**Background**

Gardeners who cannot bend, reach or carry a can need help with ground beds, seed trays and pots. We want a small four-wheeled farming robot car, driven by radio. It goes to a plant, measures how dry the soil is, waters it, and moves air over blossoms and leaves for pollination and drying. We expect to build 12 a year.

**Goals**

- Drive at 0.15 m/s or more, turn on the spot, and pass over clods 12 mm high.
- Measure at least 20 mm deep in soil with a penetration resistance of up to 1 MPa.
- Measure and water anywhere from ground level to pots 90 mm high.
- Reach plants 60 mm outside the wheels and 110 mm ahead of the car.
- Carry 250 ml of water and deliver at least 30 L/h.
- Send an air stream out between 120 and 180 mm above the ground.
- Run 1.4 hours on a charge at an average draw of 20 W.

**Constraints**

- While driving, with everything stowed: at most 350 mm wide, 280 mm long and 200 mm high.
- The part that reaches over the plants carries a 30 g payload. With the car held, it bears 15 N downward at its end.
- Whatever carries the soil sensor withstands 8 N of push from hard ground.
- The top of the car bears 100 N from a leaning hand, 60 mm off the centreline.
- No opening wider than 5 mm may lead to fast-turning blades.
- It works outdoors and in greenhouses, among mud and splashes but not in rain, and may warm to 50 °C in the sun.
- Radio control uses the 2.4 GHz band.

---

**Reaching over a pot without a shoulder joint**

The reach decides the layout. The sensor has to pass over a 90 mm rim, go down to ground level and push, yet the car must stay under 200 mm while it drives.

My first thought is an arm that lifts. Boom, tip and probe hang about 0.2 N·m on the shoulder by my estimate. A 13 g micro servo stalls at 0.18 N·m, so it could not even hold them. A boom that swings about a vertical post leaves that weight to a plain bearing. On a 10° slope the servo then sees about 0.035 N·m, against 0.06 N·m rated.

A probe standing upright at the boom's end would be simplest, but 150 mm of stroke makes it 321 mm high. So it folds: a second servo tips it level along the boom for driving, and the car is 176 mm high. Lifting the folded probe takes about 0.025 N·m of the servo's 0.06 N·m.

The boom's axis is 142 mm up and the dip axis is 199 mm from the post. Upright, the needle points travel from 106 mm above the wheels' ground to 44 mm below it, and the guard round them ends at 105 mm. The boom turns 180°, from 38° behind the right side to 52° past straight ahead.

**What the soil asks, and what the car's weight allows**

The probe is two 0.8 mm spring-steel needles, 1 mm² together. At 1 MPa the points need 1 N and friction over 25 mm about as much again, 2.2 N in all. The car is the limit. At 1.4 kg dry it weighs 13.7 N; with the boom ahead it pivots on the rear wheels at 13.7 × 65 / 318 = 2.8 N, and beside the car at 13.7 × 104 / 304 = 4.7 N. The boom's own weight helps, and the pieces add up nearer 1.6 kg. I estimate 3.6 and 6.2 N, and set the controller to stop just short of those.

For the plunge, a 180° servo would need a pinion of 48 mm radius to give 150 mm. A multi-turn servo does it with a 12-tooth, module 1 pinion in four turns. On 6 mm, less a fifth for losses, its 0.36 N·m at stall gives 48 N and its rated 0.12 N·m gives 16 N. It also reports load and position, so the controller can stop it 25 mm after the needles first conduct.

The rack could be plastic with wires trailing to the needles. I rout it from 2 mm circuit board instead, so it carries its own tracks. A ribbon rolls in the sheath's lid behind it. The soil's push passes 1 mm from the dip axis, so the dip servo hardly feels it; a sealed 6800 bearing takes the side loads.

**Boom and post**

The boom is 22 mm pine, grooved beneath for hose and leads. With 15 N at the dip axis it sees 15 × 157 = 2,355 N·mm where its support ends, or 4.6 MPa, against 16 MPa for C16 pine. The 3 mm 6061-T6 plate beneath is worse off: about 155 MPa at the inner wood screw's hole, against 240 MPa yield.

A 23 mm acetal sleeve turns on a stainless spindle and keeps this moment off the servo, whose horn only lies in a slot. About the post's axis the moment is 15 × 199 = 2,985 N·mm. In the spindle's 6 mm shank, just under the journal, that is at most 141 MPa, against about 240 MPa yield. Over the foot of the beech post it becomes 2,985 / 8.5 = 351 N of pull, about 4 MPa on the plywood under the washer.

**Four driven wheels under a full deck**

Steered front wheels would need a linkage and could not turn on the spot. I drive four 70 mm wheels and steer by speed difference. The track is 208 mm and the wheelbase 130 mm, which eases skidding. A wheel carries about 4.5 N with a full tank and slips near 4.5 × 0.6 × 0.035 = 0.095 N·m; its motor is rated 0.15 N·m. At 55 rpm the car does 0.2 m/s.

The deck is 6 mm varnished plywood, 180 × 240 mm, thick enough for countersunk M3 heads and wood inserts. Under it, battery, tank and pump lie one behind another and use the length. For a leaning hand I take a 60 mm strip over the 88 mm between bracket bolts: 100 × 88 / 4 = 2,200 N·mm, or 6 MPa.

**Water and air**

The tank is 100 × 88 × 38 mm, with a standpipe that vents it and spills any excess under the car. A self-priming diaphragm pump draws through a strainer and feeds a nozzle that hangs from the boom on soft hose. With 37 mm of hose and a 16 mm nozzle the tip would hang at 72 mm, under the rim of a 90 mm pot. With 20 and 8 mm it hangs at 97 mm, and 8 mm of hose stays free to bend between the two 6 mm barbs.

In the open part of the tip housing's cradle, the hose's elbow would bring the nozzle only 53 mm outside the wheels. So it sits 7 mm further out, partly beneath the housing's top: it slides in along the cradle and drops into its hole. That leaves almost 5 mm of wall to the dip servo and over 1 mm to the hole of the dip bearing's lower screw.

A fan directly on the blower motor would put a 27.7 mm can in front of a 33 mm inlet and cover 70% of it. I set the motor 60 mm back and drive the fan's own two-bearing shaft through a silicone tube, which takes up misalignment. In the open, coupling and tube could catch fingers or hair, so the inlet's hub runs on as a fixed sleeve over both, to 1 mm from the motor's upright. Shaft, tube and coupling go into it on the bench. A pin through its 4 mm hole holds the coupling in line while it slides onto the motor's shaft, and the set screw then goes in by the same hole. A 52 mm wooden riser puts the outlet's axis at 146 mm.

**Making twelve a year**

No piece justifies a mould. Hollow or many-faced pieces are sintered PA12, simple ones filament PETG. Shafts, the swivel sleeve and the filler's threaded pieces are turned; brackets, tray and boom plate are laser-cut. Sintered lengths scatter, so only the lid's peg beside the pinion fits a round hole; the far ones stand in slots. The folded probe's tongue has 1.9 mm lengthwise in its fork, against about 0.6 mm of growth for a 30 K rise.

**Power, leads and assembly**

Three 18650 cells give 11.1 × 2.6 = 28.9 Wh. The 11.1 V drives stall at 4 × 1.1 + 2.2 + 0.4 = 7 A and the servos add about 1 A, so a 10 A fuse and switch suit. Leads loop over the deck for the swing, and every hole passes a lead with its plug on. The battery's pair crosses the deck's edge in a notch, sleeved and tied off the tyre.

Riser, aerial and swivel go on first, then brackets and motors, battery, tank, pump, wheels, boards and blower. Boom and probe are built on the bench. The swing servo comes out from above, and one screw frees the blower's pipe; for the rotor the coupling's set screw is loosened too.

**Check against the brief**

- Speed 0.2 m/s, turning on the spot: met on paper.
- Clods: met; the gearboxes clear 16.5 mm.
- Depth: 25 mm at 1 MPa, met by calculation at every boom angle. At 2 MPa the needles need 4.3 N, which the car cannot give straight ahead, and which is too much for the needles' limit below.
- Height range: met for the probe, and for watering, as the nozzle's tip hangs at 97 mm and clears the highest rim by 7 mm.
- Reach: met for the probe on the right, about 74 mm outside the wheels, and ahead, 128 mm. Met on nominal sizes for the nozzle, which hangs nearer the post and gets to 60 and 114 mm, on the right with nothing to spare; the boom must grow 2 mm to cover scatter, and the fork for the folded probe must move out with it. On the left the swing stops short of the side, so the car has to turn.
- Water: 251 ml to the overflow on level ground, met with nothing to spare, and some 18 ml of it stays below the outlet. A tank 0.2 mm shallower misses it, so the overflow's sill must rise 1 mm. Flow of about 45 L/h is to be tested.
- Air at 146 mm: met. Slots at the fan are under 4 mm: met. The sleeve over the coupling and the silicone tube leaves no gap wider than 4 mm; what it costs in air flow is to be tested.
- Running time: 28.9 / 20 = 1.44 h, met with a new pack; one that has lost more than 3% of its capacity falls short. To last, it needs cells of at least 3 Ah: 33.3 Wh, or 1.67 h.
- Stowed size: about 305 × 243 × 176 mm, met. The boom overhangs the right side.
- 30 g payload: met; it adds 0.01 N·m to the swing servo's 0.035 N·m on a 10° slope, against 0.06 N·m rated. 15 N at the tip: met for boom, plate and the spindle's upper end; the spindle where its cross pin passes, the printed tip housing and the screwed joints are to be tested. With the car free and the boom ahead, about 5 N noses it over.
- 8 N on the probe: met by the rack, which buckles near 34 N; the printed sheath and tip are to be tested. A needle whose point slips bows at about 4 N, so 8 N on the pair is their limit, and a stone under one can bend it. The controller must therefore stop below 4 N beside the car too, not at 6.2 N.
- 100 N on the deck: met for the deck. The brackets reach about 100 MPa with the hand midway between the axles but near 190 MPa over one, against DC01's least yield of 140 MPa: missed, until they are 2 mm thick. On the blower, the top at that place, the hand pulls the frame's two screws with 100 × 45 / 9 = 500 N; whether they and the frame hold has to be worked out. The bought gearboxes and wheels are to be tested.
- Splashes: the control and power boards are to be varnished and stand 5 mm off the deck, but radio and wiring are open; to be tested, once the radio has the cover it still lacks.
- Heat: the fork's room is enough; the rest is to be tested.
- Radio: a 2.4 GHz module with a half-wave dipole; range is to be tested.

One risk stays open: the swing has no slip clutch, so a hard side knock can strip its servo. One must be fitted between horn and spindle before release.

design.py (build123d, millimetres) builds the pieces and their assembly, and ends with product, the parts list, where each made piece names the folder of its shop programs. Its other words: bodies: what moves as one, the first standing still; joins: how the copies of a body hold; joints: a tree, each at 0 in the pose drawn; holds_by: the pair that keeps a setting, or hand, or load; stops: copies that meet at the end of a range; couples: gears, screws, belts and cables; rolls: how it runs on the floor; cables: drawn only; order: each copy with the way it comes from, and how far; show: about six seconds of the product at work; along: threaded on before the wire is fixed; flexes: a piece that bends as the hinge; slings: cloth or cord fast to two bodies; digs: goes into the ground; in_place: wound, tied or threaded where it sits; yearly: how many are made in a year; spec: the ratings, loads, sizes and flows of such a product; drives: what moves each axis; tools: tool points with their payload. Part 1 of 4:

FILE: design.py
"""Four-wheeled farming robot car: skid-steered deck, swinging boom with a folding, plunging soil probe and a watering nozzle, and a ducted blower."""
import math

from build123d import *


UP = Align.CENTER, Align.CENTER, Align.MIN
DOWN = Align.CENTER, Align.CENTER, Align.MAX
ALONG_X, ALONG_Y = (0, 90, 0), (-90, 0, 0)

# Fasteners
M2_CLEAR, M25_CLEAR, M3_CLEAR = 2.4, 2.9, 3.4
M3_SINK, WOOD_SINK = 6.8, 6  # countersinks for ISO 10642 M3 and 3 mm wood screws
WOOD_PILOT, PLASTIC_PILOT = 1.8, 1.7
M2_HEAD_ROOM, WAVE_WASHER_T = 4.4, 0.5
TIE_W, TIE_T, TIE_HEAD = 2.5, 1, (4.7, 5, 3.6)  # cable tie 2.5 x 100

# Stock hobby wheels for a 6 mm shaft
TYRE_D, TYRE_ROOT_D, TYRE_W = 70, 66, 19
TREAD_BLOCKS, TREAD_GAP = 24, 3
RIM_D, RIM_W, RIM_LIP, RIM_FACE_D, RIM_BEAD_D = 62, 22, 1.5, 65, 64
RIM_RING_W, RIM_RING_H = 2.5, 0.6  # the raised ring round the white face
DISH_D, HUB_WEB, HUB_RIBS, HUB_RIB_T, HUB_RIB_H = 58, 2, 6, 1.2, 8
HUB_BOSS_D, HUB_BOSS_L, HUB_BORE, HUB_SCREW_AT = 12, 9, 6, 4.5
WHEEL_FACE_X, WHEELBASE, WHEEL_TURN = 115, 130, 30
AXLE_Z = TYRE_D / 2

# Deck
DECK_W, DECK_L, DECK_T, DECK_CORNER, DECK_UNDER = 180, 240, 6, 8, 57
DECK_TOP = DECK_UNDER + DECK_T
LEAD_HOLE, PROBE_HOLE, LOOP_HOLE = (-25, -71, 14), (-44, -98, 12), (18, -60, 12)  # x, y, diameter; each passes an XH plug, 11.3 across its corners
FRONT_HOLE, REAR_HOLE, COAX_HOLE = (-73, 0, 20), (-56, 109, 12), (53, 110, 6)
HOLE_FLARE = 0.8  # both mouths of each wire hole
NOTCH_Y, NOTCH_W, NOTCH_L, NOTCH_CORNER = 16, 8, 10, 2  # keeps the battery's leads inside the right edge
BATTERY_TIE_X, BATTERY_TIE_W, SLEEVING_D, SLEEVING_BORE, SLEEVING_X = 72, 6, 5, 4, 64
BATTERY_TIE_HOLES = [(BATTERY_TIE_X, NOTCH_Y + k * (BATTERY_TIE_W + TIE_T + 1) / 2) for k in (-1, 1)]
SLEEVING_R, SLEEVING_TURN_X = (DECK_T + SLEEVING_D) / 2, DECK_W / 2 - DECK_T / 2 - SLEEVING_D

# Centre-shaft gear motor, 37 mm, and its bracket
GEARBOX_D, GEARBOX_L, NECK_D, NECK_L, AXLE_D, AXLE_L = 37, 22, 14, 12, 5.96, 23
CAN_D, WHEEL_CAN_L, TAG_PITCH, TAG_L = 27.7, 26, 18, 4
END_CAP_L, SEAM = 4, 0.4  # the seam between a motor's can and its end cap
NECK_WASHER_T, NECK_NUT_AF, NECK_NUT_T = 1, 17, 2.5
BRACKET_T, BRACKET_R, BRACKET_W, BRACKET_FOOT, BRACKET_NOSE_R = 1.5, 1.5, 54, 18, 12
BRACKET_HOLE, BRACKET_BOLT_IN, BRACKET_BOLT_PITCH, BRACKET_SHOULDER = 14.3, 11, 42, 9
BRACKET_DROP = DECK_UNDER - AXLE_Z
GEARBOX_X = DECK_W / 2 - BRACKET_T

# Post and swivel; SLEEVE_Z is from the floor
POST_Y, POST_D, POST_H = -53, 18, 29
THRUST_D, WASHER_D, WASHER_BORE, WASHER_T = 18, 12, 6.4, 1.6  # ISO 7093 and ISO 7089 for M6
SLEEVE_D = 23
SLEEVE_BORE, SLEEVE_RECESS_D, SLEEVE_RECESS, SLEEVE_SCREW_R, SLEEVE_TAP = 8, 12.5, 9, 9, 7
JOURNAL_D, SPINDLE_HEAD_D, SPINDLE_FLOAT, SPINDLE_PROUD = 7.94, 12, 0.4, 1.5
SHANK_D, SHANK_HOLE, SHANK_UNDER, SHANK_THREAD_L, SHANK_PITCH = 6, 6.2, 10, 11, 1  # M6
PIN_D, PIN_L, PIN_WALL, PIN_SLIT, PIN_DOWN, PIN_SLOT_W, PIN_SLOT_DEPTH = 2.5, 12, 0.5, 0.3, 1.6, 2.7, 4  # spring pin ISO 8752 that keys the spindle to the deck
SLEEVE_Z = DECK_TOP + POST_H + WASHER_T
SHANK_L, PIN_Z = SLEEVE_Z - DECK_UNDER + SHANK_UNDER, DECK_TOP - PIN_DOWN - SLEEVE_Z

# Micro servo, 13 g class: 22.8 x 12.2 case, 27.8 screw pitch, 4.8 spline
SERVO_L, SERVO_W, SERVO_EARS, SERVO_EAR_T, SERVO_PITCH = 22.8, 12.2, 32.3, 2.5, 27.8
SERVO_FRONT, SERVO_BACK, SERVO_AXIS, SERVO_EAR_HOLE, SERVO_PLAY = 6.8, 15.9, 6.1, 2, 0.6
COLLAR_D, COLLAR_H, IDLER_D, IDLER_AT, SPLINE_D, SPLINE_H = 11.6, 4, 5.6, 6.6, 4.8, 3
HORN_HUB_D, HORN_SPAN, HORN_W, HORN_T, HORN_TOP, HORN_PLAY = 7.2, 11.4, 4, 1.5, 15, 0.2  # the double horn with its arms cut back
SERVO_MID = SERVO_L / 2 - SERVO_AXIS
SERVO_SCREWS = SERVO_MID - SERVO_PITCH / 2, SERVO_MID + SERVO_PITCH / 2
SERVO_LEAD_AT = SERVO_BACK - 4

# Boom; lengths run outward from the post's axis
BOOM_ANGLE, BOOM_Z, BOOM_D, BOOM_ROOT, BOOM_END = 38, 142, 22, 14, 186
BOOM_FLAT, BOOM_STEP, BOOM_SCREWS, BOOM_PILOT_DEPTH = 4, 47, (24, 37), 11
GROOVE_W, TIP_BOLT_AT, TIP_FLAT_Y, TIP_FLAT_AT = 10, 174, 9, 167  # the flat clocks the tip housing
CLIP_AT, CLIP_L, CLIP_WALL, CLIP_RISE, CLIP_GRIP = 49, 11, 1.5, 5, 1
PLATE_T, PLATE_D, TONGUE_W, TONGUE_END = 3, 26, 16, 42
LUG_AT, LUG_W, LUG_OUT, LUG_BAR, TIE_SLOT, TIE_ROOM = 17, 10, 20, 4.5, (4, 3), 4.2
REST_AT, REST_END, REST_W, REST_NOTCH = 9, 17, 12, (4, 5)  # the fork in which the folded probe's tail rests, with room for the nylon sheath's scatter and its growth in the warm
PLATE_TOP = BOOM_Z - BOOM_FLAT
SLEEVE_TOP = PLATE_TOP - PLATE_T
SLEEVE_L = SLEEVE_TOP - SLEEVE_Z

# Amber head
BASE_W, BASE_D, BASE_MID, BASE_H, BASE_SINK = 26, 39, 6.3, 8.5, 4.5
BASE_FLOAT_HOLE = 2.7  # lets the horn centre the servo on the spindle before the screws are tightened
COVER_W, COVER_D, COVER_H, COVER_WALL, COVER_MID, HEAD_CORNER = 24, 31.2, 29.5, 1.6, 3, 3
COVER_BLEND, COVER_RIB_AT, COVER_RIB = 2, 7, (3, 0.6)
COVER_SCREWS, COVER_FOOT_T, COVER_NOTCH_H = ((-9.2, 22), (9.2, 22)), 3, 5  # driven from above
COVER_PEGS, COVER_PEG_D, COVER_PEG_H = ((-8.9, -9.5), (8.9, -9.5)), 2.4, 2.5
LEAD_NOTCH_AT, LEAD_NOTCH_W, LEAD_NOTCH_H = 6, 5, 8
BASE_TOP = PLATE_TOP + BASE_H
SWING_SERVO_Z = BASE_TOP + SERVO_EAR_T
HORN_SLOT_DEPTH, HORN_RECESS_DEPTH = 3.3, 5
SPINDLE_L = SLEEVE_L + SPINDLE_PROUD
JOURNAL_L = SLEEVE_L - SLEEVE_RECESS + SPINDLE_FLOAT

# Probe: folded, it lies along the boom's far side; the dip servo stands it upright, and a pinion pushes it straight down.
# x runs the way of the plunge from the dip axis, y across the rack, and z from the guide's back toward the boom
DIP_AT, DIP_Z, DIP_ANGLE, SHEATH_GAP = 199, 137, 90, 3
PROBE_STROKE, PROBE_POINT, PROBE_DEPTH = 150, 31, 25  # upright, the points travel from 106 above the floor to 44 below it; they stop 25 under the soil's surface
NEEDLE_D, NEEDLE_L, NEEDLE_PITCH, NEEDLE_ROOT, NEEDLE_BEND, NEEDLE_POINT, NEEDLE_HOLE, NEEDLE_SHIFT, SOLDER_BED = 0.8, 48, 5, 7.5, 1.6, 0.3, 1.2, 0.16, 0.4
FOOT_L, FOOT_W, FOOT_H, FOOT_WALL, FOOT_TAPER, WINDOW_Y, WINDOW_W = 11, 8.4, 2.2, 0.8, 1.5, 1, 9.6  # the potted foot, and the window in which it runs
RACK_T, RACK_W, RACK_LUG, RACK_OVERRUN, RACK_ROOT_R, RACK_BACKLASH = 2, 14, (4, 1.2), 6.5, 0.5, 0.25
MODULE, PRESSURE_ANGLE, PINION_TEETH, PINION_SHIFT, PINION_W, PINION_X = 1, 20, 12, 0.3, 4, -22
SPLINE_TEETH, SPLINE_DEPTH, SPLINE_PLAY, PINION_BORE_L, PINION_PLAY = 21, 0.25, 0.05, 2.7, 0.5  # the pinion slips onto the servo's 21-tooth spline
GUIDE_FLOOR, GUIDE_WALL, GUIDE_PLAY, SHEATH_WALL, RELIEF, DRAIN_X, DRAIN_W = 1.6, 1.6, 0.2, 1.2, 0.6, -6, 8
LID_BOSS_XS, LID_BOSS_Y, LID_BOSS, LID_SINK, LID_PEG_AT, LID_PEG = (-168, -105, -38), -10, (11, 6), 1.3, 2.5, (2, 2)  # a screw and a peg on each boss
LID_SCREW_AT, LID_SLOT = 2, 1  # the peg beside the pinion places the lid; the far pegs and screws stand in slots, which take up the two prints' scatter in length
LOOP_YS, LOOP_H, LOOP_ANCHOR, LOOP_EXIT_X, LOOP_EXIT_L, LOOP_EXIT_W, LOOP_EXIT_ANGLE, RIBBON_T = (-3.2, 5.8), 2, 9, -25, 8, 1, 45, 0.6  # the chamber in which the probe's three-core ribbon rolls on edge
TONGUE_L, TONGUE_T, TONGUE_DROP, TONGUE_HEAD, LID_END_ROOM = 4, 2.4, 5, (3, 8), 1
TIE_POST_X, TIE_POST_Y, TIE_POST_HEAD, LEAD_TIE_ROOM = -3, 16.5, (7.5, 1.4), 2.4
SHROUD_X, SHROUD_D, SHROUD_L, PROBE_CAP_D, PROBE_CAP_L = 15.5, 24, 9.5, 22, 7
MOUTH, MOUTH_DRAIN, CAP_SCREW_R, PROBE_CAP_FLOOR = (17, 8), 5, 7.5, 2.6  # the needles stand free in it
RACK_FRONT, RACK_TAIL, RACK_Z = PROBE_POINT - NEEDLE_L, PINION_X - RACK_OVERRUN - PROBE_STROKE, GUIDE_FLOOR + GUIDE_PLAY
GUIDE_T, LID_T, GUIDE_END, RACK_MID = RACK_Z + RACK_T + GUIDE_PLAY, LOOP_H + SHEATH_WALL, RACK_TAIL - GUIDE_WALL, RACK_Z + RACK_T / 2
NEEDLE_YS, NEEDLE_Z = [WINDOW_Y + k * NEEDLE_PITCH / 2 for k in (-1, 1)], -SOLDER_BED - NEEDLE_D / 2
PINION_R, PINION_BORE = MODULE * PINION_TEETH / 2, SPLINE_D - 2 * SPLINE_DEPTH + SPLINE_PLAY
PINION_TIP_R, PINION_Y, PINION_Z = PINION_R + MODULE * (1 + PINION_SHIFT), MODULE * (1 - PINION_SHIFT) - PINION_R - RACK_W / 2, RACK_Z + (RACK_T - PINION_W) / 2
PLUNGE_SERVO_Z = PINION_Z + PINION_BORE_L - SERVO_FRONT - COLLAR_H - SPLINE_H
LID_SCREWS, LID_PEGS = [(x - LID_SCREW_AT, LID_BOSS_Y) for x in LID_BOSS_XS], [(x + LID_PEG_AT, LID_BOSS_Y) for x in LID_BOSS_XS]
PROBE_Y = BOOM_D / 2 + SHEATH_GAP + LID_T + GUIDE_T
REST_Y, LOOP_LOW, LOOP_W = PROBE_Y - RACK_MID, LOOP_YS[0] - RIBBON_T / 2, LOOP_YS[1] - LOOP_YS[0] + RIBBON_T

# Dip bearing and tip housing; y runs from the boom's axis to its far side
DIP_BEARING_BORE, DIP_BEARING_D, DIP_BEARING_W, DIP_BEARING_SEAT, DIP_BEARING_LAND_D = 10, 19, 5, 18.95, 16.5  # bearing 6800 with seals
PROBE_HUB_D, PROBE_HUB_T, PROBE_HUB_SHOULDER_D, PROBE_JOURNAL_D, PROBE_SCREWS, PROBE_SCREW_BOSS, DIP_PLAY = 25, 3, 12.5, 10.01, ((4, -9.7), (4, 9.7)), 1.2, 0.5
HUB_WASHER_D, HUB_WASHER_T, HUB_WELL_D, HUB_END_PLAY = 7, 0.8, 7.5, 0.5  # the servo's centre screw and its washer, sunk in the hub
CARRIER_D, CARRIER_LIP, CARRIER_EAR_D, CARRIER_EAR_T, CARRIER_SCREWS = 23.4, 1, 5.6, 4, ((9.3, 11.8), (-9.3, -11.8))
TIP_AT, TIP_L, TIP_H, TIP_RISE = 183, 28, 25, 1
TIP_PLAY, TIP_WALL, TIP_PILOT_DEPTH, TIP_SHAFT, TIP_LEAD_WAY = 0.5, 1.2, 6.5, (4, 9), 2.5
CRADLE_L, CRADLE_D, CRADLE_RISE = 14, 25, 4
APRON_L, APRON_DROP, LEAD_SLOT_AT, LEAD_SLOT = 12, 7, 167, (12, 12)  # carries the hose and the leads in the groove, and is open where the leads go in
PLUG_L, PLUG_W, PLUG_T, PLUG_AT, PLUG_YS, PLUG_SEAT_L, PLUG_SEAT_H = 24, 8.4, 3.6, 190, (-18.6, -9.6, -0.6), 8, 4  # the in-line plugs of dip servo, probe and plunge servo
TIP_TIE_AT = 210
HUB_FACE_Y, HUB_NECK_L = BOOM_D / 2 + SHEATH_GAP + SHEATH_WALL, CARRIER_LIP + DIP_PLAY
PROBE_HUB_L, PROBE_HUB_BORE = PROBE_HUB_T + HUB_NECK_L + DIP_BEARING_W, SPLINE_D - 2 * SPLINE_DEPTH
HUB_WASHER_Z = PROBE_HUB_L + DIP_PLAY - SPLINE_H
HUB_WELL_L = HUB_WASHER_Z + HUB_END_PLAY
TIP_FAR = HUB_FACE_Y - PROBE_HUB_L
DIP_SERVO_Y = TIP_FAR - DIP_PLAY - COLLAR_H - SERVO_FRONT
TIP_NEAR, TIP_TOP = DIP_SERVO_Y - SERVO_BACK - SERVO_PLAY / 2 - TIP_WALL, TIP_RISE + TIP_H / 2
PLUG_Z, TIP_TIE_Y = BOOM_Z + TIP_TOP + PLUG_SEAT_H, sum(PLUG_YS[1:]) / 2

# Hose and nozzle
HOSE_D, HOSE_BORE, BARB_D, BARB_ROOT_D, BARB_L, WATERWAY = 5, 3, 3.8, 3.2, 6, 2  # barbs for silicone hose 5 x 3
HOSE_CLIP_BORE, HOSE_CLIP_T, HOSE_CLIP_W = 4.8, 0.4, 2.5
ELBOW_AT, ELBOW_D, ELBOW_H, ELBOW_HOLE, ELBOW_SHANK_D, ELBOW_PORT_Z, ELBOW_BOSS_D = (-52, -88), 7, 7, 4, 3.9, 3.5, 9
NOZZLE_D, NOZZLE_L, NOZZLE_TIP_D, NOZZLE_CONE, NOZZLE_AT, NOZZLE_HOSE_L = 6, 8, 4, 4, 184, 20
TIP_ELBOW_Z = BOOM_Z - (BOOM_D + TIP_PLAY) / 2
ELBOW_LIFT = DECK_T + BARB_L + 1  # brings the tip's elbow clear of its hole
GROOVE_Z, NOZZLE_Z = TIP_ELBOW_Z + ELBOW_PORT_Z, TIP_ELBOW_Z - DECK_T - NOZZLE_HOSE_L

# Tank and filler
TANK_X, TANK_W, TANK_L, TANK_H, TANK_WALL, TANK_CORNER = -8, 100, 88, 38, 1.6, 6
OVERFLOW_BORE, OVERFLOW_WINDOW = 9, (7, 3.5)  # vents the tank, and lets what is poured in too much run out under the car
TANK_BOSS_IN, TANK_BOSS_D, TANK_SIDE_BOSS_Y, INSERT_D, INSERT_L = 6, 9, -17, 4, 4
OUTLET_D, OUTLET_PITCH, OUTLET_X, OUTLET_Z, OUTLET_BOSS_W, OUTLET_BOSS_L, OUTLET_INSERT_D, OUTLET_INSERT_L = 5, 0.8, -26, 24, 12, 10, 6, 8
SEAL_D, SEAL_FREE_T, SEAL_T, FITTING_AF, FITTING_HEX_L, FITTING_L = 9, 1.2, 1, 9, 3, 8
HOOK_Y, HOOK_L, HOOK_W, HOOK_H, HOOK_GAP = -34, 8, 11, 8, 2.5  # the hooks that carry the leads under the deck
FILLER_AT = 22, -30
FILLER_NECK_D, FILLER_NECK_H, FILLER_THREAD, FILLER_PITCH, FILLER_BORE = 24, 5.5, 22, 1.5, 17.5
BUSH_D, BUSH_FLANGE, BUSH_PLAY, BUSH_H, BUSH_RELIEF_D, THREAD_RELIEF_L = 20, 1, 0.4, 11, 19.8, 3  # the mouth stands 10.5 above the deck
CAP_D, CAP_H = 28, 13  # a rim that fingers can grip
CAP_SKIRT, CAP_RELIEF_D = 9.5, 22.4
FILLER_HOLE = *FILLER_AT, FILLER_NECK_D + 1
TANK_BOSS_X, TANK_BOSS_Y = TANK_W / 2 - TANK_BOSS_IN, TANK_L / 2 - TANK_BOSS_IN
TANK_SCREWS = [(TANK_X - TANK_BOSS_X, -TANK_BOSS_Y), (TANK_X + TANK_BOSS_X, TANK_SIDE_BOSS_Y), (TANK_X, TANK_BOSS_Y)]  # clear of the boards and of the filler's hole

# Pump of the 370 size and strainer under the front edge; they lie askew, clear of the wheel motor. Lengths run back from the pump's face, widths from its axis
PUMP_AT, PUMP_Z, PUMP_YAW, STRAINER_X, STRAINER_Y = (33, -116), 36, 25, -30, 12
PUMP_CAN_D, STRAINER_D = 24.4, 20
PUMP_CAN_L, PUMP_HEAD_D, PUMP_HEAD_L, STRAINER_L, PORT_PITCH, PORT_BORE = 31, 27, 27, 30, 11, 2.4
CLAMP_Y, CLAMP_L, CLAMP_SLIT, CLAMP_WALL, CLAMP_STEM, CLAMP_PLAY, CLAMP_BOLT_PITCH = 22, 15.6, 1.5, 2, 16, 0.1, 8
PUMP_SET = Location((*PUMP_AT, PUMP_Z), (0, 0, PUMP_YAW))
STRAINER_PORTS_Y, PUMP_PORTS_Y, TANK_PORT_Y = STRAINER_Y + STRAINER_L, PUMP_CAN_L + PUMP_HEAD_L, -TANK_L / 2 - SEAL_T - FITTING_HEX_L
CLAMP_X = (STRAINER_X + STRAINER_D / 2 - PUMP_CAN_D / 2) / 2
CLAMP_BOLTS = [tuple((PUMP_SET * Pos(CLAMP_X, CLAMP_Y + k * CLAMP_BOLT_PITCH / 2)).position)[:2] for k in (-1, 1)]
CLAMP_DROP = 13

# Battery of three 18650 cells and its tray
BATTERY_Y, BATTERY_W, BATTERY_L, BATTERY_H, PAD_T, PAD_FREE_T = 82, 56, 68, 19, 2, 3
TRAY_T, TRAY_R, TRAY_PLAY, TRAY_BAND, TRAY_TAB_W, TRAY_TAB_H, TRAY_FOOT_X = 2, 2, 0.5, 18, 16, 13, 46
TRAY_SCREW_X, TRAY_SCREW_Y = 39.5, 4  # behind the rear motors, where a driver reaches them from below
VOLTS = 11.1
BATTERY_Z, TRAY_H = DECK_UNDER - PAD_T - BATTERY_H / 2, PAD_T + BATTERY_H + TRAY_T
TRAY_SCREWS = [(k * TRAY_SCREW_X, BATTERY_Y + TRAY_SCREW_Y) for k in (-1, 1)]

# Boards, radio and aerial
PCB_T, PCB_HOLE, PCB_CORNER = 1.6, 3.2, 2
CONTROL_AT, CONTROL_W, CONTROL_L, CONTROL_HOLE_IN = (-51, 58), 66, 88, 4.5
CONTROL_HOLES = [(i * (CONTROL_W / 2 - CONTROL_HOLE_IN), j * (CONTROL_L / 2 - CONTROL_HOLE_IN)) for i in (-1, 1) for j in (-1, 1)]
CONTROL_PLUGS = {"probe": (-17.5, -39), "dip": (-5.5, -39), "swing": (6.5, -39), "pump": (17.5, -39), "front left": (-28, -28), "front right": (-28, -17),
                 "rear left": (-28, -5.5), "rear right": (-28, 5.5), "supply": (28, -24), "plunge": (-28, 19), "blower": (28, 8), "radio": (28, 26)}
POWER_AT, POWER_W, POWER_L, POWER_HOLES = (35, 17), 22, 58, ((-6.5, -6), (-6.5, 24))
POWER_PLUGS = {"out": (4, -3), "battery": (4, 20)}  # XT30
SWITCH_Y, SWITCH_W, SWITCH_L, SWITCH_H, SWITCH_PIN_PITCH, SWITCH_PIN_HOLE, SWITCH_TILT = -19, 13, 19, 7, 7, 1.6, 9
SPACER_D, SPACER_H, DECK_INSERT_D, DECK_INSERT_PILOT = 6, 5, 5.5, 4
BOARD_Z = DECK_TOP + SPACER_H
BOARD_SCREWS = [(at[0] + x, at[1] + y) for at, holes in ((CONTROL_AT, CONTROL_HOLES), (POWER_AT, POWER_HOLES)) for x, y in holes]
RADIO_AT, RADIO_W, RADIO_L, RADIO_T = (66, 95), 16, 37, 1.2
KEEPER_AT, KEEPER_W, KEEPER_L, KEEPER_H, KEEPER_WAY = (37, 91), 30, 16, 4, (5, 2.8)
AERIAL_AT, AERIAL_D, AERIAL_H = (37, -85), 4, 45
AERIAL_BORE, AERIAL_HOLE, DIPOLE_SLEEVE_D, DIPOLE_WIRE_D = 2.5, 4.1, 2.4, 0.8
DIPOLE_LEG = 25  # a quarter wave at 2.44 GHz, 30.7, less what the leg's thickness and the tube take off

# Blower; its stations lie along x
BLOWER_Y, BLOWER_Z = 76, 146
RISER_X, RISER_T, RISER_W, RISER_H = -9, 24, 60, 52
RISER_SCREW_X, RISER_SCREW_PITCH, RISER_PILOT_DEPTH = 6, 28, 17
UPRIGHT_T, UPRIGHT_RISE, UPRIGHT_BEVEL, FOOT_T, SPINE_W, MOTOR_WEB = 9, 16, 1, 4, 14, 3
BLOWER_CAN_L, BLOWER_BOSS_D, BLOWER_SCREW_PITCH, MOTOR_SHAFT_D, MOTOR_SHAFT_L = 32.6, 10, 16, 2.3, 20  # face of the 365 can motor
COUPLING_X, COUPLING_D, COUPLING_L, COUPLING_SCREW = 11, 14, 14, 3.5
COUPLING_BORE_L, SPIGOT_D, SPIGOT_L = 9, 5, 6
DRIVE_TUBE_D, DRIVE_TUBE_BORE, DRIVE_TUBE_L = 7, 4, 27  # its free 15 mm take up the offset between motor and fan
TROUGH_X, INLET_X, RING_X, RING_L, RING_D, TROUGH_BORE, RING_PLAY = 31, 57, 64, 6, 43, 37, 0.3
PIPE_D, PIPE_WALL, PIPE_L = 40, 1.8, 32  # PVC pipe 40 x 1.8
INLET_BORE, INLET_SPIGOT_L, INLET_HUB_D, INLET_HUB_L, INLET_STRUTS, STRUT_W, INLET_BOSS_W, INLET_KEY = 33, 6, 15, 12, 3, 2, 5.5, (4, 2)
BEARING_BORE, BEARING_D, BEARING_W, BEARING_SEAT, BEARING_LAND_D = 5, 11, 5, 10.95, 9  # two bearings 685
SHIELD_X, SHIELD_D, SHIELD_WALL, SHIELD_STEP_X, SHIELD_TAPER, SHIELD_NOTCH, SHIELD_HOLE = 1, 18.4, 1.2, 27, 5, (6, 2), 4  # the fixed sleeve over coupling and drive tube
SHAFT_D = 7
SHAFT_END_D, SHAFT_COLLAR_L, SHAFT_NOSE_L, SHAFT_FLAT, SHAFT_FLAT_L, SHAFT_TAP, SHAFT_LEAD_IN = 4.98, 3, 25.5, 2, 8.5, 7, 0.3
FAN_D, FAN_HUB_D, FAN_L, FAN_NOSE_L, FAN_BLADES, BLADE_T, BLADE_TWIST, FAN_PLAY = 34.5, 12, 9, 7, 5, 2.4, 54, 0.1
GUARD_X, GUARD_T, GUARD_BAR, GUARD_SPOKES, GUARD_RINGS, GUARD_TAB = 85, 2, 1.4, 6, (13.4, 24), (4, 1)  # no slot at either end of the fan is wider than 4
RISER_TOP = DECK_TOP + RISER_H
MOTOR_X = RISER_X + UPRIGHT_T - MOTOR_WEB
PIPE_BORE = PIPE_D - 2 * PIPE_WALL
SHAFT_X = COUPLING_X + COUPLING_L + DRIVE_TUBE_L
BEARING_X = SHAFT_X + SHAFT_COLLAR_L
FAN_X = BEARING_X + 2 * BEARING_W
RISER_SCREWS = [(RISER_SCREW_X, BLOWER_Y + k * RISER_SCREW_PITCH / 2) for k in (-1, 1)]
BRACKET_BOLTS = [(i * (DECK_W / 2 - BRACKET_BOLT_IN), j * WHEELBASE / 2 + k * BRACKET_BOLT_PITCH / 2) for i in (-1, 1) for j in (-1, 1) for k in (-1, 1)]
WIRE_HOLES = LEAD_HOLE, PROBE_HOLE, LOOP_HOLE, FRONT_HOLE, REAR_HOLE, COAX_HOLE
EDGE = 0.5  # lead-in chamfers


def half_section(*points):
    """The section of a round piece from its (radius, z) corners."""
    with BuildSketch(Plane.XZ, mode=Mode.PRIVATE) as section:
        Polygon(*points, align=None)
    return section.sketch


def turned(*points):
    with BuildPart() as piece:
        revolve(half_section(*points), Axis.Z)
    return piece.part


# Chassis


def deck_outline():
    with BuildSketch(mode=Mode.PRIVATE) as outline:
        RectangleRounded(DECK_W, DECK_L, DECK_CORNER)
        with Locations((DECK_W / 2, NOTCH_Y)):
            SlotOverall(2 * NOTCH_L, NOTCH_W, mode=Mode.SUBTRACT)
        fillet(outline.vertices().sort_by_distance((DECK_W / 2, NOTCH_Y, 0))[:2], NOTCH_CORNER)
    return outline.sketch


def make_deck():
    with BuildPart() as deck:
        with BuildSketch():
            add(deck_outline())
            for x, y, d in WIRE_HOLES:
                with Locations((x, y)):
                    Circle(d / 2, mode=Mode.SUBTRACT)
        extrude(amount=DECK_T)
        chamfer([edge for face in deck.faces().filter_by(Axis.Z) for wire in face.inner_wires() for edge in wire.edges()], HOLE_FLARE)
        for x, y, d in (FILLER_HOLE, (*AERIAL_AT, AERIAL_HOLE), (*ELBOW_AT, ELBOW_HOLE), (0, POST_Y, SHANK_HOLE), *[(*at, M3_CLEAR) for at in BATTERY_TIE_HOLES]):
            with Locations((x, y)):
                Hole(d / 2)
        with Locations(*BOARD_SCREWS, *TRAY_SCREWS):
            Hole(DECK_INSERT_PILOT / 2)
        with Locations(*[(x, y, DECK_T) for x, y in BRACKET_BOLTS + TANK_SCREWS + CLAMP_BOLTS]):
            CounterSinkHole(M3_CLEAR / 2, M3_SINK / 2, counter_sink_angle=90)
        with BuildSketch(Plane.XY.offset(DECK_T)), Locations((0, POST_Y)):
            SlotCenterToCenter(PIN_L + EDGE, PIN_SLOT_W, rotation=BOOM_ANGLE)
        extrude(amount=-PIN_SLOT_DEPTH, mode=Mode.SUBTRACT)
        with Locations(*[Location((x, y, 0), (180, 0, 0)) for x, y in RISER_SCREWS]):
            CounterSinkHole(M3_CLEAR / 2, WOOD_SINK / 2, counter_sink_angle=90)
    return deck.part


def make_motor_bracket():
    """Origin: the middle of the deck's lower edge; the foot lies at -x, the web hangs at -z."""
    with BuildPart() as bracket:
        with BuildSketch(Plane.XZ) as side:
            drop = BRACKET_DROP + BRACKET_NOSE_R
            Polygon((0, 0), (-BRACKET_FOOT, 0), (-BRACKET_FOOT, -BRACKET_T), (-BRACKET_T, -BRACKET_T), (-BRACKET_T, -drop), (0, -drop), align=None)
            fillet(side.vertices().sort_by_distance((-BRACKET_T, -BRACKET_T, 0))[0], BRACKET_R)
            fillet(side.vertices().sort_by_distance((0, 0, 0))[0], BRACKET_R + BRACKET_T)
        extrude(amount=BRACKET_W / 2, both=True)
        with BuildSketch(Plane.YZ):
            with BuildLine():
                y, z = bracket_tangent()
                Polyline((y, z), (BRACKET_W / 2, -BRACKET_SHOULDER), (BRACKET_W / 2, 0), (-BRACKET_W / 2, 0), (-BRACKET_W / 2, -BRACKET_SHOULDER), (-y, z))
                ThreePointArc((-y, z), (0, -drop), (y, z))
            make_face()
            with Locations((0, -BRACKET_DROP)):
                Circle(BRACKET_HOLE / 2, mode=Mode.SUBTRACT)
        extrude(amount=-BRACKET_FOOT, mode=Mode.INTERSECT)
        with Locations((-BRACKET_BOLT_IN, 0, 0)), GridLocations(0, BRACKET_BOLT_PITCH, 1, 2):
            Hole(M3_CLEAR / 2, BRACKET_T)
    return bracket.part


def bracket_tangent():
    """Where the bracket's slanted edge meets its round nose, as (y, z)."""
    across, up = BRACKET_W / 2, BRACKET_DROP - BRACKET_SHOULDER
    angle = math.atan2(up, across) - math.acos(BRACKET_NOSE_R / math.hypot(across, up))
    return BRACKET_NOSE_R * math.cos(angle), BRACKET_NOSE_R * math.sin(angle) - BRACKET_DROP


def make_wheel_hub():
    """Origin: the middle of the white face; the boss points to +z."""
    rim, face, boss, bore = RIM_D / 2, RIM_FACE_D / 2 - RIM_RING_W, HUB_BOSS_D / 2, HUB_BORE / 2
    with BuildPart() as hub:
        revolve(half_section((bore, HUB_BOSS_L), (boss - EDGE, HUB_BOSS_L), (boss, HUB_BOSS_L - EDGE), (boss, -RIM_RING_H),
                             (face - RIM_RING_H, -RIM_RING_H), (face, 0), (RIM_FACE_D / 2 - EDGE, 0), (RIM_FACE_D / 2, -EDGE),
                             (RIM_FACE_D / 2, -RIM_LIP), (rim, -RIM_LIP), (rim, RIM_LIP - RIM_W), (RIM_BEAD_D / 2, RIM_LIP - RIM_W), (RIM_BEAD_D / 2, EDGE - RIM_W),
                             (RIM_BEAD_D / 2 - EDGE, -RIM_W), (DISH_D / 2, -RIM_W), (DISH_D / 2, -HUB_WEB), (bore + EDGE, -HUB_WEB), (bore, EDGE - HUB_WEB)), Axis.Z)
        with BuildSketch(Plane.XY.offset(-HUB_WEB)), PolarLocations((boss + DISH_D / 2) / 2, HUB_RIBS):
            Rectangle(DISH_D / 2 - boss + 1, HUB_RIB_T)
        extrude(amount=-HUB_RIB_H)
        with Locations((0, 0, HUB_SCREW_AT)):
            Cylinder(M3_CLEAR / 2, 2 * HUB_BOSS_D, rotation=ALONG_X, mode=Mode.SUBTRACT)
    return hub.part


def make_tyre():
    """Two staggered rows of blocks, as stretched on its rim."""
    with BuildPart() as tyre:
        with BuildSketch():
            Circle(TYRE_D / 2)
            Circle(RIM_D / 2, mode=Mode.SUBTRACT)
        extrude(amount=TYRE_W / 2, both=True)
        for row, side in enumerate((1, -1)):
            with BuildSketch(Plane.XY.offset(side * TYRE_W / 2)), PolarLocations(TYRE_D / 2, TREAD_BLOCKS, (row + 0.5) * 180 / TREAD_BLOCKS):
                RectangleRounded(TYRE_D - TYRE_ROOT_D, TREAD_GAP, 0.6)
            extrude(amount=-side * TYRE_W / 2, mode=Mode.SUBTRACT)
    return tyre.part


def make_battery_tray():
    """A hat section with two end tabs; the floor's underside lies on z = 0."""
    side, end, top = BATTERY_W / 2 + TRAY_PLAY, BATTERY_L / 2 + TRAY_PLAY, TRAY_H
    with BuildPart() as tray:
        with BuildSketch(Plane.XZ) as hat:
            Polygon((0, 0), (side + TRAY_T, 0), (side + TRAY_T, top - TRAY_T), (TRAY_FOOT_X, top - TRAY_T), (TRAY_FOOT_X, top), (side, top), (side, TRAY_T), (0, TRAY_T), align=None)
            for corner, radius in (((side, TRAY_T), TRAY_R), ((side + TRAY_T, top - TRAY_T), TRAY_R), ((side + TRAY_T, 0), TRAY_R + TRAY_T), ((side, top), TRAY_R + TRAY_T)):
                fillet(hat.vertices().sort_by_distance(corner)[0], radius)
            mirror(about=Plane.YZ)
        extrude(amount=TRAY_BAND / 2, both=True)
        with BuildSketch(Plane.YZ) as tabs:
            Polygon((0, 0), (end + TRAY_T, 0), (end + TRAY_T, TRAY_TAB_H), (end, TRAY_TAB_H), (end, TRAY_T), (0, TRAY_T), align=None)
            for corner, radius in (((end, TRAY_T), TRAY_R), ((end + TRAY_T, 0), TRAY_R + TRAY_T)):
                fillet(tabs.vertices().sort_by_distance(corner)[0], radius)
            mirror(about=Plane.YZ)
        extrude(amount=TRAY_TAB_W / 2, both=True)
        with Locations((0, TRAY_SCREW_Y)), GridLocations(2 * TRAY_SCREW_X, 0, 2, 1):
            Hole(M3_CLEAR / 2)
    return tray.part


def make_battery_pad():
    """Squeezed by a third, it presses the cells into their tray."""
    with BuildPart() as pad:
        with BuildSketch():
            RectangleRounded(BATTERY_W - 2, BATTERY_L - 2, PCB_CORNER)
        extrude(amount=PAD_FREE_T)
    return pad.part


def make_lead_keeper():
    with BuildPart() as keeper:
        with BuildSketch():
            RectangleRounded(KEEPER_W, KEEPER_L, 2)
        extrude(amount=KEEPER_H)
        chamfer(keeper.edges().group_by(Axis.Z)[-1], 1)
        Box(KEEPER_WAY[0], KEEPER_L, KEEPER_WAY[1], align=UP, mode=Mode.SUBTRACT)
    return keeper.part


def make_radio_pad():
    with BuildPart() as pad:
        with BuildSketch():
            RectangleRounded(RADIO_W, RADIO_L, PCB_CORNER)
        extrude(amount=PAD_T)
    return pad.part


def make_aerial():
    """A plastic tube that holds the radio's dipole upright; a drop of epoxy shuts its top."""
    with BuildPart() as aerial:
        Cylinder(AERIAL_D / 2, DECK_T + AERIAL_H, align=UP)
        Hole(AERIAL_BORE / 2)
    return aerial.part


# Swivel and boom


def make_post():
    with BuildPart() as post:
        Cylinder(POST_D / 2, POST_H, align=UP)
        chamfer(post.edges().filter_by(GeomType.CIRCLE), EDGE)
        Hole(SHANK_HOLE / 2)
    return post.part


def make_spindle():
    """Its shoulder stands on the thrust washer at z = 0, and its shank runs through post and deck; the swing servo's horn lies in the slot of its head."""
    shank, journal, head = SHANK_D / 2, JOURNAL_D / 2, SPINDLE_HEAD_D / 2
    with BuildPart() as spindle:
        revolve(half_section((0, -SHANK_L), (shank - EDGE, -SHANK_L), (shank, EDGE - SHANK_L), (shank, 0), (journal, 0), (journal, JOURNAL_L), (head, JOURNAL_L),
                             (head, SPINDLE_L - EDGE), (head - EDGE, SPINDLE_L), (0, SPINDLE_L)), Axis.Z)
        with Locations((0, 0, PIN_Z)):
            Cylinder(PIN_D / 2, PIN_L, rotation=ALONG_X, mode=Mode.SUBTRACT)
        with Locations((0, 0, SPINDLE_L)):
            Cylinder(HORN_HUB_D / 2 + HORN_PLAY, HORN_RECESS_DEPTH, align=DOWN, mode=Mode.SUBTRACT)
            Box(2 * SPINDLE_HEAD_D, HORN_W + HORN_PLAY, HORN_SLOT_DEPTH, align=DOWN, mode=Mode.SUBTRACT)
        seat, slot = HORN_HUB_D / 2 + HORN_PLAY + EDGE, (HORN_W + HORN_PLAY) / 2 + EDGE
        revolve(half_section((0, SPINDLE_L), (0, SPINDLE_L - seat), (seat, SPINDLE_L)), Axis.Z, mode=Mode.SUBTRACT)  # lead-ins for the horn's hub and arms
        with BuildSketch(Plane.YZ):
            Polygon((-slot, SPINDLE_L), (0, SPINDLE_L - slot), (slot, SPINDLE_L), align=None)
        extrude(amount=SPINDLE_HEAD_D, both=True, mode=Mode.SUBTRACT)
    return spindle.part


def make_swivel_sleeve():
    """A plain bearing on the spindle that takes the boom's moment off the servo."""
    out, bore, recess = SLEEVE_D / 2, SLEEVE_BORE / 2, SLEEVE_RECESS_D / 2
    with BuildPart() as sleeve:
        revolve(half_section((bore, EDGE), (bore + EDGE, 0), (out - 2 * EDGE, 0), (out, 2 * EDGE), (out, SLEEVE_L), (recess, SLEEVE_L), (recess, SLEEVE_L - SLEEVE_RECESS),
                             (bore + EDGE, SLEEVE_L - SLEEVE_RECESS), (bore, SLEEVE_L - SLEEVE_RECESS - EDGE)), Axis.Z)
        with Locations((0, 0, SLEEVE_L)), PolarLocations(SLEEVE_SCREW_R, 2):
            Hole(1, SLEEVE_TAP)  # M2
    return sleeve.part


def make_boom_plate():
    with BuildPart() as plate:
        with BuildSketch() as outline:
            Circle(PLATE_D / 2)
            Rectangle(TONGUE_END, TONGUE_W, align=(Align.MIN, Align.CENTER))
            with Locations((LUG_AT, 0)):
                Rectangle(LUG_W, LUG_OUT, align=(Align.CENTER, Align.MAX))
            with Locations((REST_AT, 0)):
                Rectangle(REST_END - REST_AT, REST_Y + REST_W / 2, align=Align.MIN)
            with Locations((REST_END, REST_Y)):
                Rectangle(*REST_NOTCH, align=(Align.MAX, Align.CENTER), mode=Mode.SUBTRACT)
            fillet(outline.vertices().group_by(Axis.X)[-1], 3)
            fillet(outline.vertices().group_by(Axis.Y)[0] + outline.vertices().group_by(Axis.Y)[-1], 1)
            Circle(SLEEVE_RECESS_D / 2, mode=Mode.SUBTRACT)
            with PolarLocations(SLEEVE_SCREW_R, 2):
                Circle(M2_CLEAR / 2, mode=Mode.SUBTRACT)
            with Locations((LUG_AT, LUG_BAR - LUG_OUT)):
                Rectangle(*TIE_SLOT, align=(Align.CENTER, Align.MIN), mode=Mode.SUBTRACT)
        extrude(amount=PLATE_T)
        with Locations(*[Location((x, 0, 0), (180, 0, 0)) for x in BOOM_SCREWS]):
            CounterSinkHole(M3_CLEAR / 2, WOOD_SINK / 2, counter_sink_angle=90)
    return plate.part


def make_head_base():
    with BuildPart() as base:
        with BuildSketch():
            with Locations((0, BASE_MID)):
                RectangleRounded(BASE_W, BASE_D, HEAD_CORNER)
            with Locations((0, SERVO_MID)):
                Rectangle(SERVO_W + SERVO_PLAY, SERVO_L + SERVO_PLAY, mode=Mode.SUBTRACT)
        extrude(amount=BASE_H)
        chamfer(base.faces().sort_by(Axis.Z)[-1].inner_wires()[0].edges(), EDGE)
        with Locations(*[(0, y) for y in SERVO_SCREWS], *COVER_SCREWS):
            Hole(PLASTIC_PILOT / 2)
        with PolarLocations(SLEEVE_SCREW_R, 2):
            Hole(BASE_FLOAT_HOLE / 2)
        with BuildSketch(Plane.XY.offset(BASE_H)):
            SlotCenterToCenter(2 * SLEEVE_SCREW_R, 2 * M2_CLEAR)
        extrude(amount=-BASE_SINK, mode=Mode.SUBTRACT)
        with Locations(*[(x, y, BASE_H) for x, y in COVER_PEGS]):
            Cylinder(COVER_PEG_D / 2, COVER_PEG_H, align=UP)
        chamfer(base.edges().group_by(Axis.Z)[-1], EDGE)
    return base.part


def make_head_cover():
    """Two pegs of the base locate its front corners, and two screws hold the feet at its back."""
    back = BASE_MID + BASE_D / 2
    with BuildPart() as cover:
        with BuildSketch(), Locations((0, COVER_MID)):
            RectangleRounded(COVER_W, COVER_D, HEAD_CORNER)
        extrude(amount=COVER_H)
        fillet(cover.edges().group_by(Axis.Z)[-1], COVER_BLEND)
        with BuildSketch(), Locations((COVER_RIB_AT, COVER_MID - COVER_D / 2)):
            RectangleRounded(COVER_RIB[0], 2 * COVER_RIB[1], EDGE)
        extrude(amount=COVER_H - COVER_BLEND)
        with BuildSketch(), Locations((0, back)):
            RectangleRounded(COVER_W, back - COVER_MID, HEAD_CORNER, align=(Align.CENTER, Align.MAX))
        extrude(amount=COVER_FOOT_T)
        with BuildSketch(), Locations((0, COVER_MID)):
            RectangleRounded(COVER_W - 2 * COVER_WALL, COVER_D - 2 * COVER_WALL, HEAD_CORNER - COVER_WALL)
        extrude(amount=COVER_H - 2, mode=Mode.SUBTRACT)
        with Locations(*COVER_SCREWS):
            Hole(M2_CLEAR / 2)
        with Locations((0, back, 0)):
            Box(SERVO_W + SERVO_PLAY, BASE_D, COVER_NOTCH_H, align=UP, mode=Mode.SUBTRACT)  # clears the servo's rear ear
        with Locations((LEAD_NOTCH_AT, COVER_MID - COVER_D / 2, 0)):
            Box(LEAD_NOTCH_W, 4 * COVER_WALL, LEAD_NOTCH_H, align=UP, mode=Mode.SUBTRACT)
    return cover.part


def make_boom():
    """A round rod along x, flat under its root and grooved underneath for the leads and the hose."""
    with BuildPart() as boom:
        with BuildSketch(Plane.YZ.offset(BOOM_ROOT)):
            Circle(BOOM_D / 2)
        extrude(amount=BOOM_END - BOOM_ROOT)
        with Locations((0, 0, -BOOM_FLAT)):
            Box(BOOM_STEP, BOOM_D, BOOM_D, align=(Align.MIN, Align.CENTER, Align.MAX), mode=Mode.SUBTRACT)
            Box(BOOM_END, GROOVE_W, BOOM_D, align=(Align.MIN, Align.CENTER, Align.MAX), mode=Mode.SUBTRACT)
            with Locations(*[(x, 0) for x in BOOM_SCREWS]):
                Hole(WOOD_PILOT / 2, BOOM_PILOT_DEPTH)
        with Locations((TIP_FLAT_AT, TIP_FLAT_Y, 0)):
            Box(BOOM_END, BOOM_D, BOOM_D, align=(Align.MIN, Align.MIN, Align.CENTER), mode=Mode.SUBTRACT)
        with Locations((TIP_BOLT_AT, 0, 0)):
            Cylinder(M3_CLEAR / 2, 2 * BOOM_D, rotation=ALONG_Y, mode=Mode.SUBTRACT)
    return boom.part


def make_boom_clip():
    with BuildPart() as clip:
        with BuildSketch():
            Circle((BOOM_D - CLIP_GRIP) / 2 + CLIP_WALL)
            Circle((BOOM_D - CLIP_GRIP) / 2, mode=Mode.SUBTRACT)
            with BuildLine():
                Polyline((0, 0), (BOOM_D, 2 * CLIP_RISE), (0, 2 * BOOM_D), (-BOOM_D, 2 * CLIP_RISE), close=True)
            make_face(mode=Mode.SUBTRACT)
        extrude(amount=CLIP_L)
    return clip.part

def make_tip_housing():
    """Origin: on the boom's axis, at the inner face of the block; the cradle reaches back along -x, and the dip servo goes in from +y."""
    dip_x, dip_z, socket, pocket = DIP_AT - TIP_AT, DIP_Z - BOOM_Z, (BOOM_D + TIP_PLAY) / 2, SERVO_W + SERVO_PLAY
    far, ears, floor = Plane.XZ.offset(-TIP_FAR), Plane.XZ.offset(-DIP_SERVO_Y), TIP_NEAR + TIP_WALL
    bosses = [(dip_x + x, dip_z + z) for x, z in CARRIER_SCREWS]
    with BuildPart() as tip:
        with BuildSketch(Plane.YZ), Locations((TIP_NEAR, TIP_RISE)):
            RectangleRounded(TIP_FAR - TIP_NEAR, TIP_H, TIP_WALL, align=(Align.MIN, Align.CENTER))
        extrude(amount=TIP_L)
        with BuildSketch(ears), Locations((dip_x, dip_z + SERVO_MID)):
            RectangleRounded(pocket + 2 * GUIDE_WALL, SERVO_EARS + SERVO_PLAY, 2)  # lugs for the servo's ears
        extrude(amount=TIP_PILOT_DEPTH)
        with BuildSketch(far), Locations(bosses[1]), Locations((0, CARRIER_EAR_D / 2)):
            SlotCenterToCenter(CARRIER_EAR_D, CARRIER_EAR_D, rotation=90)  # boss for the carrier's lower screw
        extrude(amount=TIP_PILOT_DEPTH + 1)
        with BuildSketch(Plane.YZ):
            Circle(CRADLE_D / 2)
            Rectangle(CRADLE_D, 2 * CRADLE_RISE)
            with Locations((0, CRADLE_RISE)):
                Rectangle(CRADLE_D, CRADLE_D, align=(Align.CENTER, Align.MIN), mode=Mode.SUBTRACT)
        extrude(amount=-CRADLE_L)
        with BuildSketch(Plane.YZ):
            Circle(CRADLE_D / 2)
            with Locations((TIP_FAR, 0)):
                Rectangle(CRADLE_D, CRADLE_D, align=(Align.MIN, Align.CENTER), mode=Mode.SUBTRACT)
        extrude(amount=BOOM_END - TIP_AT + TIP_WALL)  # the cradle runs on under the boom's end
        with BuildSketch(Plane.YZ.offset(-CRADLE_L)):
            Circle(CRADLE_D / 2)
            with Locations((0, -APRON_DROP)):
                Rectangle(2 * CRADLE_D, CRADLE_D, align=(Align.CENTER, Align.MIN), mode=Mode.SUBTRACT)
        extrude(amount=-APRON_L)
        with BuildSketch(Plane.YZ.offset(BOOM_END - TIP_AT)):
            Circle(socket)
            with Locations((TIP_FLAT_Y + TIP_PLAY / 2, 0)):
                Rectangle(CRADLE_D, CRADLE_D, align=(Align.MIN, Align.CENTER), mode=Mode.SUBTRACT)
        extrude(amount=-BOOM_END, mode=Mode.SUBTRACT)
        with Locations(Location((-CRADLE_L - APRON_L, 0, 0), ALONG_X)):
            Cone(socket + EDGE, socket, EDGE, align=UP, mode=Mode.SUBTRACT)
        with BuildSketch(), Locations((LEAD_SLOT_AT - TIP_AT, 0)):
            RectangleRounded(*LEAD_SLOT, 2)  # lets the leads into the groove
        extrude(amount=-CRADLE_D, mode=Mode.SUBTRACT)
        with Locations((NOZZLE_AT - TIP_AT, 0, TIP_ELBOW_Z - BOOM_Z)):  # holds the hose's elbow plumb, under the boom
            Cylinder(ELBOW_BOSS_D / 2, DECK_T, align=DOWN)
            Cylinder((ELBOW_D + TIP_PLAY) / 2, ELBOW_H + ELBOW_LIFT + EDGE, align=UP, mode=Mode.SUBTRACT)  # room to drop the elbow in beneath the housing's top
            CounterSinkHole(ELBOW_HOLE / 2, ELBOW_HOLE / 2 + EDGE, DECK_T, 90)
            with Locations((-ELBOW_D / 2, 0, 0)):
                Box(2 * BARB_L, ELBOW_D, DECK_T, align=(Align.MAX, Align.CENTER, Align.CENTER), mode=Mode.SUBTRACT)  # clears the clip's ears, and lets pliers to them
            with Locations((0, 0, -DECK_T)):
                Cylinder(ELBOW_D / 2, BARB_L, align=DOWN, mode=Mode.SUBTRACT)  # keeps the boss of the carrier's screw off the nozzle hose's clip
        with Locations(Location((TIP_BOLT_AT - TIP_AT, CRADLE_D / 2, 0), ALONG_Y)):
            CounterSinkHole(M3_CLEAR / 2, M3_SINK / 2, CRADLE_D, 90)
        with BuildSketch(Plane.XY.offset(TIP_TOP)), Locations((1, PLUG_YS[1])):
            RectangleRounded(PLUG_SEAT_L, PLUG_YS[-1] - PLUG_YS[0] + PLUG_W / 2, 1, align=(Align.MIN, Align.CENTER))
        extrude(amount=PLUG_SEAT_H)
        with Locations((TIP_TIE_AT - TIP_AT, TIP_TIE_Y, TIP_TOP + PLUG_SEAT_H + EDGE)):  # the horn to which the two moving leads are tied
            Box(TIE_W + 2 * EDGE, LUG_BAR, PLATE_T, align=DOWN)
            for side, drop in ((-1, PLUG_SEAT_H + EDGE), (1, PLATE_T)):
                with Locations((side * (TIE_W + TIE_POST_HEAD[1] + 2 * EDGE) / 2, 0)):
                    Box(TIE_POST_HEAD[1], TIE_POST_HEAD[0], drop, align=DOWN)
        with BuildSketch(far), Locations((dip_x, dip_z + SERVO_MID)):
            Rectangle(pocket, SERVO_EARS + 2 * TIP_WALL)
        extrude(amount=TIP_FAR - DIP_SERVO_Y, mode=Mode.SUBTRACT)
        with BuildSketch(far), Locations((dip_x, dip_z + SERVO_MID)):
            Rectangle(pocket, SERVO_L + SERVO_PLAY)
            with Locations((pocket / 2, -SERVO_L / 2)):
                Rectangle(TIP_LEAD_WAY, TIP_LEAD_WAY, align=Align.MAX)  # the servo goes in with its lead on
        extrude(amount=TIP_FAR - floor, mode=Mode.SUBTRACT)
        with BuildSketch(far), Locations((dip_x, dip_z + SERVO_MID)):
            Rectangle(pocket + 2 * EDGE, 2 * SERVO_EARS)
        extrude(amount=EDGE, taper=45, mode=Mode.SUBTRACT)
        with BuildSketch(Plane.XY.offset(dip_z)), Locations((dip_x - pocket / 2, floor)):
            Rectangle(pocket, DIP_SERVO_Y - TIP_PILOT_DEPTH - floor, align=Align.MIN)  # open beneath, where the servo's lead comes out
        extrude(amount=-TIP_H, mode=Mode.SUBTRACT)
        with BuildSketch(), Locations((dip_x + pocket / 2, floor)):
            Rectangle(*TIP_SHAFT, align=Align.MIN)  # passes the servo's lead and its plug
        extrude(amount=TIP_H, both=True, mode=Mode.SUBTRACT)
        with BuildSketch(far), Locations((dip_x, dip_z)):
            Circle(DIP_BEARING_LAND_D / 2)  # only the bearing's outer ring touches
        extrude(amount=RELIEF, mode=Mode.SUBTRACT)
        for face, places in ((far, bosses), (ears, [(dip_x, dip_z + z) for z in SERVO_SCREWS])):
            with BuildSketch(face), Locations(*places):
                Circle(PLASTIC_PILOT / 2)
            extrude(amount=TIP_PILOT_DEPTH, mode=Mode.SUBTRACT)
    return tip.part


def make_bearing_carrier():
    """Shuts the dip bearing in between its lip and the tip housing, which lies at its top. It floats on its screws until the spline has centred it."""
    top = CARRIER_LIP + DIP_BEARING_W
    with BuildPart() as carrier:
        Cylinder(CARRIER_D / 2, top, align=UP)
        chamfer(carrier.edges().group_by(Axis.Z)[0], EDGE)
        with BuildSketch(Plane.XY.offset(top)):
            SlotCenterPoint((0, 0), CARRIER_SCREWS[0], CARRIER_EAR_D)
        extrude(amount=-CARRIER_EAR_T)
        with Locations((0, 0, top)):
            CounterSinkHole(DIP_BEARING_SEAT / 2, DIP_BEARING_SEAT / 2 + EDGE, DIP_BEARING_W, 90)
        Hole(DIP_BEARING_LAND_D / 2)
        with Locations(*CARRIER_SCREWS):
            Hole(BASE_FLOAT_HOLE / 2)
    return carrier.part


def make_probe_hub():
    """The flange that carries the probe faces down on z = 0. The journal is pressed into the dip bearing, and the spline is a push fit on the servo's, so it passes torque only.
    A washer, screwed to the servo's spline, stands clear of the well's floor and keeps the hub from sliding out."""
    flange, shoulder, journal, bore, seat = PROBE_HUB_D / 2, PROBE_HUB_SHOULDER_D / 2, PROBE_JOURNAL_D / 2, PROBE_HUB_BORE / 2, PROBE_HUB_T + HUB_NECK_L
    with BuildPart() as hub:
        revolve(half_section((bore, 0), (flange - SHAFT_LEAD_IN, 0), (flange, SHAFT_LEAD_IN), (flange, PROBE_HUB_T), (shoulder, PROBE_HUB_T), (shoulder, seat), (journal, seat),
                             (journal, PROBE_HUB_L - EDGE), (journal - EDGE, PROBE_HUB_L), (bore + EDGE, PROBE_HUB_L), (bore, PROBE_HUB_L - EDGE)), Axis.Z)
        with BuildSketch():
            Polygon(*serration(), align=None)
        extrude(amount=PROBE_HUB_L, mode=Mode.SUBTRACT)
        Cylinder(HUB_WELL_D / 2, HUB_WELL_L, align=UP, mode=Mode.SUBTRACT)
        with Locations(*PROBE_SCREWS):
            Hole(1)  # M2
    return hub.part


def guide_outline():
    """What guide and lid have in common: the sheath with its screw bosses, the pinion's case and the hub's seat."""
    side = RACK_W / 2 + GUIDE_PLAY + SHEATH_WALL
    with BuildSketch(mode=Mode.PRIVATE) as outline:
        with Locations((GUIDE_END, -side)):
            Rectangle(SHROUD_X - GUIDE_END, 2 * side + RACK_LUG[1], align=Align.MIN)
        with Locations(*[(x, LID_BOSS_Y) for x in LID_BOSS_XS]):
            SlotOverall(*LID_BOSS)
        with Locations((PINION_X, PINION_Y)):
            Circle(PINION_TIP_R + PINION_PLAY + GUIDE_WALL)
        Circle(PROBE_HUB_D / 2 + GUIDE_PLAY + SHEATH_WALL)
    return outline.sketch


def shroud(z, keep):
    """The blue nose, about an axis at that height: the part above or below the joint of guide and lid, with its mouth and a drain on its lower side."""
    with BuildPart(mode=Mode.PRIVATE) as nose:
        with BuildSketch(Plane.YZ.offset(SHROUD_X)), Locations((0, z)):
            Circle(SHROUD_D / 2)
        extrude(amount=SHROUD_L)
        chamfer(nose.edges(), EDGE)
        with BuildSketch(Plane.YZ.offset(SHROUD_X + SHROUD_L)), Locations((0, z)):
            RectangleRounded(*MOUTH, 2)
            Rectangle(SHROUD_D, MOUTH_DRAIN, align=(Align.MAX, Align.CENTER))
        extrude(amount=GUIDE_WALL - SHROUD_L, mode=Mode.SUBTRACT)
        with BuildSketch(Plane.YZ.offset(SHROUD_X + SHROUD_L)), Locations((0, z)), GridLocations(0, 2 * CAP_SCREW_R, 1, 2):
            Circle(PLASTIC_PILOT / 2)
        extrude(amount=-TIP_PILOT_DEPTH, mode=Mode.SUBTRACT)
        split(bisect_by=Plane.XY.offset(z + GUIDE_T - RACK_MID), keep=keep)
    return nose.part


def flared(x0, x1, y, width, flare):
    """A way from x0 to x1 that widens at 45 degrees toward x1."""
    low, high = y - width / 2, y + width / 2
    with BuildSketch(mode=Mode.PRIVATE) as way_out:
        Polygon((x0, low), (x1 - flare, low), (x1, low - flare), (x1, high + flare), (x1 - flare, high), (x0, high), align=None)
    return way_out.sketch
